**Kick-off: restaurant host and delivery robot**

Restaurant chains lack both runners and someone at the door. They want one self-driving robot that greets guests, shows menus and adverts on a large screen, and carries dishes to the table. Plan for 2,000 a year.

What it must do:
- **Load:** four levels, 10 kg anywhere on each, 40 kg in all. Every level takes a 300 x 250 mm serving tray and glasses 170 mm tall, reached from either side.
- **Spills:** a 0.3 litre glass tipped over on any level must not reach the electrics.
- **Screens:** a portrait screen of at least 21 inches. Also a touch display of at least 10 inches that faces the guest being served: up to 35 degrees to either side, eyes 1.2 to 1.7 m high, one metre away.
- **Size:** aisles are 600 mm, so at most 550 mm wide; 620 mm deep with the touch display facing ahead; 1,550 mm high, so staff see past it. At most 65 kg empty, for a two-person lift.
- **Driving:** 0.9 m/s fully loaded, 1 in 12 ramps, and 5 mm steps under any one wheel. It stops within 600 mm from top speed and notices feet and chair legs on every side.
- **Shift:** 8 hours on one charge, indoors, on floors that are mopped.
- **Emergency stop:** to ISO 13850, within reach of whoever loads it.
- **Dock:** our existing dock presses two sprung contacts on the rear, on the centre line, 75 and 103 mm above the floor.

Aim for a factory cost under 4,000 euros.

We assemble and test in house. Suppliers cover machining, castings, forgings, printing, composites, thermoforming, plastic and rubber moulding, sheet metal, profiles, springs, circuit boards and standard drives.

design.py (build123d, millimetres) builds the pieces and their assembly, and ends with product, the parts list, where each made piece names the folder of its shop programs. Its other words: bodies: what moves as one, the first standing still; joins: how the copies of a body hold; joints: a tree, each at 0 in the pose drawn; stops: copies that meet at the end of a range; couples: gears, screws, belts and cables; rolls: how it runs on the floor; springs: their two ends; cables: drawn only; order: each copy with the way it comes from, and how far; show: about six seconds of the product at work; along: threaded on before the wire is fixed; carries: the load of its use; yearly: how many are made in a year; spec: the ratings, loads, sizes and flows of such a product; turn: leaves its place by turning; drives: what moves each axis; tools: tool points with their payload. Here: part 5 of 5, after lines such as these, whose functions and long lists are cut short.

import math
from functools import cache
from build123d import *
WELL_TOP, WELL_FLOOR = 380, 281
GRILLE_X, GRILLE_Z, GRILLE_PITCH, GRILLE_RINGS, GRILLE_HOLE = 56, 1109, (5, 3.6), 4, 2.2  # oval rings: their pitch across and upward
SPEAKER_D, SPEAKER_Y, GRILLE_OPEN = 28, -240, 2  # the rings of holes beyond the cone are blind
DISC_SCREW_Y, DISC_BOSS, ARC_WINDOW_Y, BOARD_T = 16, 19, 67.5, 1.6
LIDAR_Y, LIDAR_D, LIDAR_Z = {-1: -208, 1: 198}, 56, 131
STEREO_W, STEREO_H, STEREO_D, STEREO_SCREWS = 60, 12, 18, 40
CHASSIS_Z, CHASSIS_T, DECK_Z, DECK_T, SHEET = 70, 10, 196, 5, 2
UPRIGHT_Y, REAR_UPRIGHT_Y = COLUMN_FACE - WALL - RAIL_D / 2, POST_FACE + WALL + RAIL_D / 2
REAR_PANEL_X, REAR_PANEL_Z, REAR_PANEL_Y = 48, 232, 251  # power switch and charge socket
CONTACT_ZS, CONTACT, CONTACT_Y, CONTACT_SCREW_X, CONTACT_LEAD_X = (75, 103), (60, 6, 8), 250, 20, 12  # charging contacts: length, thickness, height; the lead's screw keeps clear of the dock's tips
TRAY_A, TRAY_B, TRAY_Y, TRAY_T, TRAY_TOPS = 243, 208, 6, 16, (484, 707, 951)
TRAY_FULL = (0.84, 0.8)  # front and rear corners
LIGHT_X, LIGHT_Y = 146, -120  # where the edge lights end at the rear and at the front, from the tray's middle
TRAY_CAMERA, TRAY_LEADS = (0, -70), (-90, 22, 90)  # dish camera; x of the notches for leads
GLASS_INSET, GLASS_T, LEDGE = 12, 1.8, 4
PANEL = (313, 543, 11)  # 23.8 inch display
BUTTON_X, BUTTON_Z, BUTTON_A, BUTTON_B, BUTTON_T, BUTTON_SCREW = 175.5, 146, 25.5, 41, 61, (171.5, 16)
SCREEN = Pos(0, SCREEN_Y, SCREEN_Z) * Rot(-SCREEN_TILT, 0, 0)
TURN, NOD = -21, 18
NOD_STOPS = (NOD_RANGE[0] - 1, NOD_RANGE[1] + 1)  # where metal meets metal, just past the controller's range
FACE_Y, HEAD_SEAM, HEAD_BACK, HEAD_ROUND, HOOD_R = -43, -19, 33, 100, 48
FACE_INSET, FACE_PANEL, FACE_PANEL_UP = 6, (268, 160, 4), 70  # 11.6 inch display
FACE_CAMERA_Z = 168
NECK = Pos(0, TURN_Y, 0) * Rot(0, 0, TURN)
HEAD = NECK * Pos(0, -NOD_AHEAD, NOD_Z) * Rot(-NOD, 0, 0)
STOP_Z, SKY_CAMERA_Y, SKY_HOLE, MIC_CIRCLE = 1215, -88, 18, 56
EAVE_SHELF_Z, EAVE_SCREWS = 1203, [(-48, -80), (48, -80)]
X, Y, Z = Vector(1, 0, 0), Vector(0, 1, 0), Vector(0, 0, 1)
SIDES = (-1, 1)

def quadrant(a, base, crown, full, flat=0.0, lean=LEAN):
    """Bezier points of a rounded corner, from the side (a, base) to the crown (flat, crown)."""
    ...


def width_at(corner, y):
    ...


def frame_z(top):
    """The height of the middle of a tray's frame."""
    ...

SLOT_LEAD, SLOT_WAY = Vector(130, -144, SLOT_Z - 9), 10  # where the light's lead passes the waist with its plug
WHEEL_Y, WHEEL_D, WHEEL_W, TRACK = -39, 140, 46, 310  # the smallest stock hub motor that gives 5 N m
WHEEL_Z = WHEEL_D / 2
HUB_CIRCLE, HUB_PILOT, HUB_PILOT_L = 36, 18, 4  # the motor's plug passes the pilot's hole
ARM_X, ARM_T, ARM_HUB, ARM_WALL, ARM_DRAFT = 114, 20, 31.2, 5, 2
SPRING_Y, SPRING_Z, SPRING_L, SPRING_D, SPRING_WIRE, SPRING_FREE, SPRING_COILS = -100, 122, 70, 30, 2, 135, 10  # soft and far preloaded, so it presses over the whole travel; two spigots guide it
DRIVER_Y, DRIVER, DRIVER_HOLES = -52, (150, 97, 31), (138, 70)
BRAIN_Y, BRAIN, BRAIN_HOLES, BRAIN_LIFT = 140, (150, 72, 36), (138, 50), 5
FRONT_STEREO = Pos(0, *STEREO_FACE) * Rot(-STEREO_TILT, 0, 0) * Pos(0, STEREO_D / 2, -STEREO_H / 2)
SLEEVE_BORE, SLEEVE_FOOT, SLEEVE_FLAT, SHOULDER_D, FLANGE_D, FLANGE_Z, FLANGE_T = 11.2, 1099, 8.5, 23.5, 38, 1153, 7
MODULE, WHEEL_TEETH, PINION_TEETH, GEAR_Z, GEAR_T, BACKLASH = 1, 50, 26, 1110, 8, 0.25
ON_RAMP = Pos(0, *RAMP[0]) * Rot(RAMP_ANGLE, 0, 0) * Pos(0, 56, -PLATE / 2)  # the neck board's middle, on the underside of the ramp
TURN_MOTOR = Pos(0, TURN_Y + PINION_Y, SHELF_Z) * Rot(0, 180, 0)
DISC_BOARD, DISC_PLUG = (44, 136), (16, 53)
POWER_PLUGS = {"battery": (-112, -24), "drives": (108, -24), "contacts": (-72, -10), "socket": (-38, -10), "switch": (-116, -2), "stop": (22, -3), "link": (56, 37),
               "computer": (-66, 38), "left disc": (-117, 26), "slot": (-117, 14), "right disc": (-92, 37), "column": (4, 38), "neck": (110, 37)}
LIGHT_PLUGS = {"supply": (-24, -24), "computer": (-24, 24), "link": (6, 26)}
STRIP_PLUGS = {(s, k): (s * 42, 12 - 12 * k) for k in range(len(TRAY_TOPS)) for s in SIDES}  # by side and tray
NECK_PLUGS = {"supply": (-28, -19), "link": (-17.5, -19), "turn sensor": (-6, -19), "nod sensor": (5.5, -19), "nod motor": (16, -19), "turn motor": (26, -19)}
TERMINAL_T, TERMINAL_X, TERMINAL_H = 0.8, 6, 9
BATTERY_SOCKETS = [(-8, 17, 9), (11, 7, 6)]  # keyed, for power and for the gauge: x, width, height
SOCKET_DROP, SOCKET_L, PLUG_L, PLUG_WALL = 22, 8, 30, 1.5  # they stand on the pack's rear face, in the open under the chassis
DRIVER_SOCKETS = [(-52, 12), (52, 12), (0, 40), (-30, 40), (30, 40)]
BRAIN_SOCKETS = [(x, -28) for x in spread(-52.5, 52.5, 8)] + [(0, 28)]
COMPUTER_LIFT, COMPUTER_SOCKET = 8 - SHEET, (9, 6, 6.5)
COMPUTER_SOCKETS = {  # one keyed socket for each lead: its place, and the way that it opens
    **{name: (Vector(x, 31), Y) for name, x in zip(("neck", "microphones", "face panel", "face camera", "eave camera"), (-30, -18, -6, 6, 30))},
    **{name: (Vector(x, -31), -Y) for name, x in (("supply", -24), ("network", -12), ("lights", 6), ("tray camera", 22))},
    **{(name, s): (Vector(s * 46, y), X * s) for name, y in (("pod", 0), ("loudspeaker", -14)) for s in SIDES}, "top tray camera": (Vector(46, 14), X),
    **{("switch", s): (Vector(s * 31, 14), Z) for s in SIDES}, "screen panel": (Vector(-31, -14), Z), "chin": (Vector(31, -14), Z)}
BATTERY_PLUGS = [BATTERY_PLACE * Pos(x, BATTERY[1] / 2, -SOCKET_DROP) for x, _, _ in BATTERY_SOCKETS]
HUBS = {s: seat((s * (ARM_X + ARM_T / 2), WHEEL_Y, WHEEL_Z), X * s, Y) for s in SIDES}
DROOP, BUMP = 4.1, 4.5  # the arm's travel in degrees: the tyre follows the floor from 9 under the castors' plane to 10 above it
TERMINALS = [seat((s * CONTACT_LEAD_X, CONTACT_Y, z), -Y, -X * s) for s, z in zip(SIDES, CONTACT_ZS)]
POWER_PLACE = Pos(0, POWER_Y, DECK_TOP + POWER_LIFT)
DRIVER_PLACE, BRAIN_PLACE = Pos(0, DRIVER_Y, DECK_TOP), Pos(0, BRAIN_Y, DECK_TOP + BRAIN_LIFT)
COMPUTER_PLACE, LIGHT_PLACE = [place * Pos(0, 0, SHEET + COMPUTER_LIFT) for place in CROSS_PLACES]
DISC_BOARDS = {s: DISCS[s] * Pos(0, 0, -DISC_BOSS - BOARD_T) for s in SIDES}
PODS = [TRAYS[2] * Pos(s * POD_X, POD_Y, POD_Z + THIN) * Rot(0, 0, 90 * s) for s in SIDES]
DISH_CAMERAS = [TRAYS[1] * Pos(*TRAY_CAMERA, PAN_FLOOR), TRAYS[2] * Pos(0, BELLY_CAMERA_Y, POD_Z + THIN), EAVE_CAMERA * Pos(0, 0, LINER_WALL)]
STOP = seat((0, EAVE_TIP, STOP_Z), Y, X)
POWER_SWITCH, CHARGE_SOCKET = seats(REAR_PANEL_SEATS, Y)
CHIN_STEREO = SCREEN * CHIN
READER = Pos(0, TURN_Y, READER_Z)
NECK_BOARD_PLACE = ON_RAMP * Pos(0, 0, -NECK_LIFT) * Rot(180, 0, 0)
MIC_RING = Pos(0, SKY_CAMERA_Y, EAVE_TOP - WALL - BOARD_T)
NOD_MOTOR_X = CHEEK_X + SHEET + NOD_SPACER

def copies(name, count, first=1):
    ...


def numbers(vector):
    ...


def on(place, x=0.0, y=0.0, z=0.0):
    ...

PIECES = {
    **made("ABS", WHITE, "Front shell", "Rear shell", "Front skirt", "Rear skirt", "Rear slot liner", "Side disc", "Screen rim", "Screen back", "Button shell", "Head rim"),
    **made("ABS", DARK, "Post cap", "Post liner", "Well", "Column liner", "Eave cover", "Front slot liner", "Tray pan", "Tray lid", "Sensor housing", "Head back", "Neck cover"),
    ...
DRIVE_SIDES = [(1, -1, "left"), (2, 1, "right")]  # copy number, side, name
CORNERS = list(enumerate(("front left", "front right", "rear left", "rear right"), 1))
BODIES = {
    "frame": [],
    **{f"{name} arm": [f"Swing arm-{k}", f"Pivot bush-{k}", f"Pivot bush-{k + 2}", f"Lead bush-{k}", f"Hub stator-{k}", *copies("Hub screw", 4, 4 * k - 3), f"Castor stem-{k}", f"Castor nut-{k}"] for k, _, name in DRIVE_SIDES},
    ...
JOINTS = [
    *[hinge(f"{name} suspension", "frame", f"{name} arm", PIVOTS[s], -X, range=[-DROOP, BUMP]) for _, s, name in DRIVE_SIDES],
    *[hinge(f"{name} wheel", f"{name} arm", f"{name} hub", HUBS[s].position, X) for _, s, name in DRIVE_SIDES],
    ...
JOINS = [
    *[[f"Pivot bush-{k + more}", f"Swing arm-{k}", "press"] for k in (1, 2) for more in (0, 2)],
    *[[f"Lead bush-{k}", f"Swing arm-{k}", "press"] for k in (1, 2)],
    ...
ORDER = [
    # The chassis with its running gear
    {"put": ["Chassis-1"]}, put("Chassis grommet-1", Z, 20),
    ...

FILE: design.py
def cable(d, finish, *points):
    """A pair of body and point rides on that body; a bare point lies on the frame."""
    bodies, places = zip(*[p if isinstance(tuple(p)[0], str) else ("frame", p) for p in points])
    places = [Vector(p) for p in places]
    runs = [q - p for p, q in zip(places, places[1:])]
    return {"d": d, "finish": f"{finish} rubber", "through": [[body, numbers(p), numbers((a + b).normalized())] for body, p, a, b in zip(bodies, places, runs[:1] + runs, runs + runs[-1:])]}


def twin(d, *points, side=-X, twist=0):
    """Both cores of a lead, side by side along points. The red one starts toward side; twist: degrees over the whole length."""
    cores = [cable(d, finish, *points) for finish in ("red", "black")]
    for k, (red, black) in enumerate(zip(*[core["through"] for core in cores])):
        middle, way = Vector(red[1]), Vector(red[2])
        side = (side - way * side.dot(way)).normalized().rotate(Axis((0, 0, 0), way), bool(k) * twist / (len(points) - 1))
        red[1], black[1] = numbers(middle + side * d / 2), numbers(middle - side * d / 2)
    return cores


def quad(d, *points):
    """Two twin leads, one upon the other along points."""
    return [core for lead in twin(d, *points, side=Z) for core in twin(d, *[p for _, p, _ in lead["through"]])]


def forked(cores, tab):
    """A twin lead that ends on one of two tabs: the nearer core goes to the other, tab."""
    stops = min((core["through"][::way] for core in cores for way in SIDES), key=lambda stops: (Vector(stops[1][1]) - tab).length)
    run = (tab - Vector(stops[1][1])).normalized()
    stops[0][1:] = numbers(tab), numbers(run * math.copysign(1, run.dot(Vector(stops[0][2]))))
    return cores


def power_plug(name):
    return [on(POWER_PLACE, *POWER_PLUGS[name], z) for z in (BOARD_T, 22)]


def light_plug(at):
    return [on(LIGHT_PLACE, *at, z) for z in (BOARD_T, 13)]


def driver_plug(k):
    return [on(DRIVER_PLACE, *DRIVER_SOCKETS[k], DRIVER[2] + z) for z in (5, 10)]


def brain_plug(k):
    x, y = BRAIN_SOCKETS[k]
    return [on(BRAIN_PLACE, x, y + math.copysign(out, y), BRAIN[2] + z) for out, z in ((0, 5), (0, 10), (5, 20))]


def computer_plug(name):
    (at, way), (_, deep, high) = COMPUTER_SOCKETS[name], COMPUTER_SOCKET
    mouth = at + Z * high if way.Z else at + way * deep / 2 + Z * 4
    return [on(COMPUTER_PLACE, *(mouth + way * out)) for out in (0, 10)]


def from_battery(k, s):
    """From its plug up through the chassis, in a loose loop over the lid, and through the deck beside a motor's lead. The loop gives more than the pack's way out."""
    plug = [on(BATTERY_PLUGS[k], 0, PLUG_L - 4, BATTERY_SOCKETS[k][2] / 2 + PLUG_WALL + up) for up in (0, 5)]
    return [*plug, *[(s * x, y, z) for x, y, z in ((8, 114, 84), (8, 110, 112), (8, 84, 128), (8, 20, 125), (9, -50, 125), (32, -80, 127), (66, -66, 140), (88, -36, 174), (91, -33, DECK_Z), (94, -30, 226))]]


def neck_plug(name, x, lift=0):
    """From under the bend of the eave bracket, past the side of the neck board and up onto its plug."""
    u, v = NECK_PLUGS[name]
    side = math.copysign(1, x)
    return [*under_bend(x), on(NECK_BOARD_PLACE, x + side * 2, 0, 2 + lift), on(NECK_BOARD_PLACE, x - side * 4, v + 4, 10 + lift / 2), on(NECK_BOARD_PLACE, u + side * 9, v, 14 + lift / 2), on(NECK_BOARD_PLACE, u, v, 9), on(NECK_BOARD_PLACE, u, v, BOARD_T)]


def under_bend(x):
    return [(x, -186, 1086), (x, -167, 1110), (x, -155, 1120.5), on(ON_RAMP, x, -36, -5)]


def into_column(x, z):
    """Over the servo driver, under the well, and up between the uprights."""
    return [(x, -50, z), (x, -150, z), (x, -200, 285), (x, UPRIGHT_Y, 350), (x, UPRIGHT_Y, 420)]


def from_computer(name, lane, y=UPRIGHT_Y):
    return [*computer_plug(name), (COMPUTER_SOCKETS[name][0].X, -238, 700), (lane, y - 3, 750), (lane, y, 800), (lane, y, 1010)]


def beside_upright(name, s, x):
    plug = computer_plug(name)
    return [*plug, (s * (x - 14), -241, plug[1].Z + 9), (s * x, -239, plug[1].Z + 50), (s * x, -226, 775), (s * x, -221, 850)]


def to_strip(s, k):
    """From the light board round the upright, and up beside it to a tray."""
    plug, lane, z = light_plug(STRIP_PLUGS[s, k]), (90, 106, 110)[k], frame_z(TRAY_TOPS[k])
    climb = [(s * lane, -226, height) for height in (520, z - 70)] + [(s * 94, -228, z - 10)]
    return [*plug, (s * 58, -257, plug[1].Z + 5), (s * (lane - 4), -240, 450), *(climb if k else [(s * lane, -224, z - 2)]), *into_tray(s, TRAY_TOPS[k])]


def into_tray(s, top):
    end = width_at(quadrant(TRAY_A - 4, 0, 4 - TRAY_B, TRAY_FULL[0], lean=0), LIGHT_Y + 6)
    return [(s * x, TRAY_Y + y, frame_z(top)) for x, y in ((TRAY_LEADS[2], -216), (TRAY_LEADS[2], -198), (108, -178), (185, -150), (end - 8, -128), (end, LIGHT_Y + 6))]


def into_housing(name, s, side):
    x, z = s * TRAY_LEADS[2] + side, TRAY_TOPS[2] - TRAY_T - 10
    return [*beside_upright(name, s, abs(x) + 4), (x, -222, z - 22), (x, -211, z - 2), (x, -194, z)]


def from_head(x, y, *end):
    """From the head down behind the yoke and through the sleeve, into a slack loop."""
    return [*[("head", on(HEAD, *p)) for p in end], *[("neck", on(NECK, x, y + shift, z)) for shift, z in ((0, 1195), (0, 1168), (0, 1135), (0, SLEEVE_FOOT - 2))]]


def in_screen(name, *points):
    return [*computer_plug(name), *[on(SCREEN, *p) for p in points]]


DRIP_LOOP = [(-234, 552), (-231, 543), (-223, 539), (-215, 543), (-212, 552), (-216, 686), (-212.5, 696)]  # the tray camera's lead hangs below its socket, and lowest behind the cross plates: y and z

# Supply rails, each with the most that it gives
#   Battery, 25.9 V: 25 A fuse on the power board; charged with 4 A from the contacts or the socket, each through a 6.3 A fuse and a diode. Its gauge reports to the navigation computer.
#     The power board's monitor senses a charger and tells the navigation computer. In the dock it shuts the column's converter down and puts the lights out, so that 3 A go into the pack.
#   Drives, 25.9 V, 10 A rated and 24 A peak: from the 30 A stop relay. Its coil and the precharge resistor lie behind the power switch and one contact of the stop button.
#     The monitor closes the relay once the rail has charged, and reads the rail back after each stop. The other contact opens the servo driver's stop input, which brakes at 1 m/s2;
#     that takes a second, and a capacitor holds the relay for 1.7 to 3.3. Without supply the driver shorts the windings: the robot can be pushed aside, and only creeps on a ramp.
#     Both hub motors, with their Hall sensors and encoders: servo driver, one cable each through the hollow axle.
#   Neck, 12 V 2.6 A at stall: a converter behind the stop relay and a transistor switch, which the stop button opens directly: the head is dead within 20 ms.
#     The worms hold it, and the clutch rings let a hand push it free. The monitor reads the button and tells the navigation computer.
#     Turn motor and nod motor: one bridge each on the neck board. Encoder reader and nod sensor: its inputs, with its 5 V.
#   Base, 12 V 2.3 A: a converter behind the power switch, for the navigation computer and, through a 1 A fuse and the monitor's dimmer, both disc boards and the slot light.
#     The navigation computer feeds 5 V to both lidars, the front stereo sensor and the mapping camera, and commands the servo driver by CAN.
#   Column, 12 V 3.8 A: a converter behind the power switch, for the light board, which dims the six tray strips, and through it the display computer.
#     That feeds both panels, side switches and loudspeakers, and by USB three stereo sensors, four cameras and the microphones. There is no fan.
#     Each side switch has two twin leads, one for its contact and one for its ring of light.
# Mean load over a shift, estimated: computers 15 W, sensors 11, panels with dimmed backlights 13, lights 3; that is 47 W from the pack.
#   Relay, driver and head add 3 W, and driving for a third of the time 9. At 59 W, nine tenths of the pack's 725 Wh last 11 h.
# Each lead passes its ways with its plug on, but for the neck: there the face panel's flat plug goes first, and the other leads get their housings below the sleeve.
CABLES = [
    *twin(3.2, *from_battery(0, -1), (-103, -12, 250), (-111, 14, 250), *power_plug("battery")[::-1], side=X),
    cable(3, "grey", *from_battery(1, 1), (88, -4, 260), (56, 50, 269), (39, 88, 269), *brain_plug(6)[::-1]),
    *twin(3.2, *power_plug("drives"), (92, 20, 249), (52, 8, 253), (16, -6, 256), *driver_plug(2)[::-1]),
    *[cable(6, "black", *driver_plug(k - 1), (s * 70, -34, 256), (s * 90, -28, 236), (s * 92, WHEEL_Y + 12, DECK_Z), (s * 90, -24, 150), (s * 85, -34, 105), (f"{name} arm", (s * 91, WHEEL_Y, 78)), (f"{name} arm", (s * (ARM_X - 8), WHEEL_Y, WHEEL_Z)),
            (f"{name} arm", on(HUBS[s], z=-HUB_PILOT_L)))
      for k, s, name in DRIVE_SIDES],
    cable(3, "blue", *driver_plug(3), (-32, 10, 256), (-37, 92, 266), *brain_plug(1)[::-1]),
    *twin(2, *power_plug("computer"), (-64, 90, 258), *brain_plug(0)[::-1]),
    cable(3, "blue", *power_plug("link"), (56, 89, 259), *brain_plug(7)[::-1]),
    *twin(2, *power_plug("switch"), (-106, 72, 250), (-92, 150, 240), (-66, 200, 233), (-49, 218, REAR_PANEL_Z), on(POWER_SWITCH, z=-24)),
    *twin(2, *power_plug("socket"), (-14, 56, 247), (58, 66, 249), (84, 110, 249), (80, 170, 244), (54, 208, 234), on(CHARGE_SOCKET, z=-18), side=X),
    *[cable(3, finish, *[p + X * 2 * s for p in power_plug("contacts")], (-76 + 2 * s, 66, 252), (-60, 150, 259 + 2 * s), (s * 7 - 8, 190, 245), (s * 5, 195, DECK_Z + 10), (s * 5, 194, DECK_Z - 5), (s * 13, 178, 183), (s * 23, 168, 165),
            (s * 34, 171, 138), (s * 37, 193, 119), (s * 28, 222, z + 12), *[on(terminal, TERMINAL_X, 0, TERMINAL_H + more) for more in (7, 0)]) for s, z, terminal, finish in zip(SIDES, CONTACT_ZS, TERMINALS, ("black", "red"))],
    cable(3, "grey", *brain_plug(8), (0, 189, 260), (0, 196, 232), (0, 196, DECK_Z + 2), (0, 180, 185), (0, 160, 168), (0, 161, 143), (0, LIDAR_Y[1] - 25, LIDAR_Z + 6)),
    cable(3, "grey", *brain_plug(3), (-3, 88, 269), (6, -104, 267), (7, -152, 232), (6, -158, 195), (6, -160, 160), (4, -168, 141), (0, LIDAR_Y[-1] + 25, LIDAR_Z + 6)),
    cable(3, "grey", *brain_plug(4), (9, 88, 269), (11, -98, 267), (11, -144, 230), (10, -150, 195), (16, -156, 160), (31, -180, 139), (35, -215, 137), (44, -250, 130), *[on(FRONT_STEREO, STEREO_W / 2 + out, 4, STEREO_H / 2) for out in (5, 0)]),
    *twin(1.3, *power_plug("slot"), (-98, 46, 243), (-48, -8, 248), (-12, -60, 250), (0, -125, 240), (2, -143, 205), (14, -141, 184), (70, -137, 174), (120, -124, 158), SLOT_LEAD + Y * 9, SLOT_LEAD - Y * 9, (130, -190, 151), (130, -213, 150)),
    *[core for (_, s, name), twist, way in zip(DRIVE_SIDES, (45, 160), ([(-130, 60, 238), (-158, -25, 226)], [(-72, 76, 240), (110, 72, 240)]))
      for core in twin(1.3, *power_plug(f"{name} disc"), *way, *[on(DISC_BOARDS[s], x, DISC_PLUG[1], z) for x, z in ((44, -45), (42, -8), (31, 3), (DISC_PLUG[0] + 4, 4))], twist=twist)],
    *twin(2.4, *power_plug("column"), (-2, 66, 258), *into_column(-28, 268)[:3], (-26, -236, 320), (-24, -258, 360), *light_plug(LIGHT_PLUGS["supply"])[::-1]),
    *twin(2.4, *light_plug(LIGHT_PLUGS["computer"]), (-24, -256, 440), (-24, -242, 510), *computer_plug("supply")[::-1]),
    cable(3, "blue", *light_plug(LIGHT_PLUGS["link"]), (6, -256, 442), (6, -242, 510), *computer_plug("lights")[::-1]),
    cable(4, "blue", *brain_plug(2), (-20, 88, 269), *into_column(-16, 268), (-14, -220, 530), (-12, -238, 572), *computer_plug("network")[::-1]),
    *twin(1.6, *power_plug("neck"), (92, 64, 256), (0, 14, 262), *into_column(-35, 262), (-35, UPRIGHT_Y + 5, 500), (-35, UPRIGHT_Y + 5, 1010), (-37, -201, 1056), *neck_plug("supply", -46), twist=80),
    *forked(twin(1.5, *power_plug("stop"), (30, 22, 255), *into_column(34, 268), (34, UPRIGHT_Y + 5, 500), (34, UPRIGHT_Y + 5, 1010), (42, -200, 1056), *under_bend(62), (52, -100, 1170), (30, -68, 1188), (17, -56, 1199), on(STOP, 4.5, 6.5, -34)),
            on(STOP, -4.5, 6.5, -34)),
    *forked(twin(1.5, *driver_plug(4), (34, -24, 258), *into_column(37.6, 262), (37.6, UPRIGHT_Y + 5, 500), (37.6, UPRIGHT_Y + 5, 990), (37.6, -205, 1026), (48, -196, 1056), *under_bend(66), (54, -104, 1166), (32, -72, 1185), (17, -61, 1197), (10, -59, 1212), on(STOP, 4.5, -6.5, -34)),
            on(STOP, -4.5, -6.5, -34)),
    cable(3, "grey", *brain_plug(5), (24, 88, 266), (26, 24, 273), *into_column(26, 268), (26, UPRIGHT_Y + 5, 440), (8, UPRIGHT_Y + 5, 466), (8, UPRIGHT_Y + 5, 1010), (-20, -200, 1062), (-40, -188, 1102), (-40, -184, 1128), (-30, -145, 1172), (-8, -114, 1205),
          (0, SKY_CAMERA_Y - 13, EAVE_SHELF_Z + 8)),
    cable(1, "black", *in_screen("screen panel", (-28, 19, -152), (-20, GLASS_T + PANEL[2], -180))),
    cable(3, "grey", *in_screen("chin", (31, 19.5, -160), (38, 19, -220), (48, 18, -288)), *[on(CHIN_STEREO, STEREO_W / 2 + out, 4, STEREO_H / 2) for out in (6, 0)]),
    *[core for s in SIDES for core in quad(1.3, *in_screen(("switch", s), (s * 36, 19, -102), (s * 70, 19, -40), (s * 130, 19, 120), (s * 160, 16, BUTTON_Z), (s * 176, 15.5, BUTTON_Z), (s * (BUTTON_X + BUTTON_A - 14), 15, BUTTON_Z)))],
    *[core for s, k in STRIP_PLUGS for core in twin(1.3, *to_strip(s, k), side=-Z)],
    cable(3, "grey", *computer_plug("tray camera"), *[(TRAY_LEADS[1], y, z) for y, z in DRIP_LOOP], *[(x, TRAY_Y + y, frame_z(TRAY_TOPS[1])) for x, y in ((TRAY_LEADS[1], -210), (TRAY_LEADS[1], -120), (8, -88), (0, TRAY_CAMERA[1] - 6))]),
    *[cable(3, "grey", *into_housing(("pod", s), s, s * 1.8), (s * 120, -160, 924), (s * 172, -120, 923), on(PODS[k - 1], z=STEREO_H)) for k, s, _ in DRIVE_SIDES],
    cable(3, "grey", *into_housing("top tray camera", 1, -1.8), (86, -150, 920), (76, -106, 914), (45, -100, 914), (12, -114, 916), on(DISH_CAMERAS[1], z=6.5)),
    *[core for s in SIDES for core in twin(1, *beside_upright(("loudspeaker", s), s, 114), (s * 108, -221, 950), (s * 100, -221, 1010), (s * 92, -221, 1080), (s * 84, -232, 1100), (s * (GRILLE_X + SPEAKER_D / 2 - 3), SPEAKER_Y + 3, GRILLE_Z), side=Y)],
    cable(3, "grey", *from_computer("eave camera", 26), (34, -203, 1052), *under_bend(58), (48, -106, 1164), (26, -66, 1184), on(DISH_CAMERAS[2], 15, 0, 4)),
    cable(4, "grey", *from_computer("microphones", -18), (-30, -204, 1060), (-46, -190, 1102), (-46, -184, 1128), (-38, -145, 1174), (-30, -108, 1214), (-MIC_CIRCLE / 2, SKY_CAMERA_Y - 4, 1227), on(MIC_RING, -MIC_CIRCLE / 2)),
    cable(3, "blue", *from_computer("neck", -26), (-38, -203, 1048), *neck_plug("link", -50, 3)),
    cable(4, "black", *from_head(0, 2.6, (0, FACE_Y + GLASS_T + FACE_PANEL[2], 86), (0, -22, 80), (0, 10, 48), (0, 22, 14)), (-3, -218, 1070), (-5, -222, 1040), *from_computer("face panel", -6, UPRIGHT_Y - 3)[::-1]),
    cable(2, "grey", *from_head(0, -3.7, (0, FACE_Y + LEDGE + 6.5, FACE_CAMERA_Z), (0, -24, 158), (-4, -16, 110), (-5, 2, 50), (0, 16, 12)), (0, -223, 1070), (4, -224, 1040), *from_computer("face camera", 5, UPRIGHT_Y - 3)[::-1]),
    *forked(twin(1.5, *from_head(2.6, -1.6, (NOD_MOTOR_X + 12.5, 8, 68), (27, 10, 78), (10, 12, 64), (6, 18, 30), (4, 20, 8)), (10, -218, 1068), (24, -208, 1058), (40, -197, 1068), *neck_plug("nod motor", 50, 3), twist=95),
            on(HEAD, NOD_MOTOR_X + 12.5, -8, 68)),
    cable(3, "grey", *from_head(-2.6, -1.6, (-25, 0, 29), (-22, 4, 42), (-9, 14, 38), (-4, 20, 10)), (0, -212, 1062), (22, -204, 1050), (46, -198, 1064), *neck_plug("nod sensor", 54, 6)),
    cable(3, "grey", on(READER, -24, 0, -4), (-25, -216, 1082), (-36, -200, 1068), (-49, -194, 1073), *neck_plug("turn sensor", -54, 6)),
    *forked(twin(1.5, on(TURN_MOTOR, -68, 8, -12.5), (76, -166, 1139), (74, -146, 1150), *neck_plug("turn motor", 58)[-3:], twist=-60), on(TURN_MOTOR, -68, -8, -12.5)),
]

product = {
    "name": "Restaurant delivery and reception robot",
    "yearly": 2000,
    "pieces": PIECES,
    "bodies": BODIES,
    "joins": JOINS,
    "joints": JOINTS,
    "stops": [{"joint": f"{name} suspension", "at": at, "between": [f"Swing arm-{k}", f"{stop}-{k}"]} for k, _, name in DRIVE_SIDES for at, stop in ((-DROOP, "Droop pad"), (BUMP, "Spring seat"))]
             + [{"joint": "nod", "at": end - NOD, "between": ["Head plate-1", "Neck yoke-1"]} for end in NOD_STOPS],
    "couples": [{"follows": "turn pinion", "drive": "turn", "ratio": -WHEEL_TEETH / PINION_TEETH, "between": ["Neck pinion-1", "Neck wheel-1"]}],
    "springs": [{"copy": f"Spring-{k}", "from": [f"{name} arm", [s * ARM_X, SPRING_Y, SPRING_Z]], "to": ["frame", [s * ARM_X, SPRING_Y, SPRING_Z + SPRING_L]]} for k, s, name in DRIVE_SIDES],
    "rolls": {"along": numbers(-Y), "wheels": [[f"{name} wheel", f"Tyre-{k}"] for k, _, name in DRIVE_SIDES] + [[f"{name} castor", f"Castor wheel-{k}"] for k, name in CORNERS]},
    "drives": [*[{"joint": f"{name} wheel", "by": [f"Hub stator-{k}", f"Hub rotor-{k}"], "rated": 5, "peak": 12, "speed": 820, "brake": False} for k, _, name in DRIVE_SIDES],
               {"joint": "turn", "by": ["Turn motor-1", "Turn motor shaft-1"], "rated": 0.9, "peak": 1.4, "speed": 75, "brake": False},
               {"joint": "nod", "by": ["Nod motor-1", "Nod motor shaft-1"], "rated": 1.5, "peak": 2, "speed": 30, "brake": False}],  # the ring slips under the gearbox's own 2.2
    "tools": [{"on": name, "at": [0, TRAY_Y, z], "payload_kg": 10} for name, z in zip(["Well hatch-1", *copies("Tray lid", 3)], (WELL_FLOOR, *TRAY_TOPS))],
    "carries": [{"on": [name], "newtons": 100} for name in ["Well mat-1", *copies("Tray mat", 3)]],
    "spec": {"size": [486, None, 1400], "grams": 59000, "volts": 25.9, "run_hours": 8},
    "cables": CABLES,
    "order": ORDER,
    "show": [{"move": {"roll": 600, "turn": -TURN, "nod": -NOD}, "seconds": 2}, {"light": True, "seconds": 0.5}, {"move": {"turn": 35 - TURN, "nod": 25 - NOD}, "seconds": 1.2}, {"move": {"nod": -8 - NOD}, "seconds": 1},
             {"move": {"roll": 0, "turn": 0, "nod": 0}, "seconds": 1.8}],
}
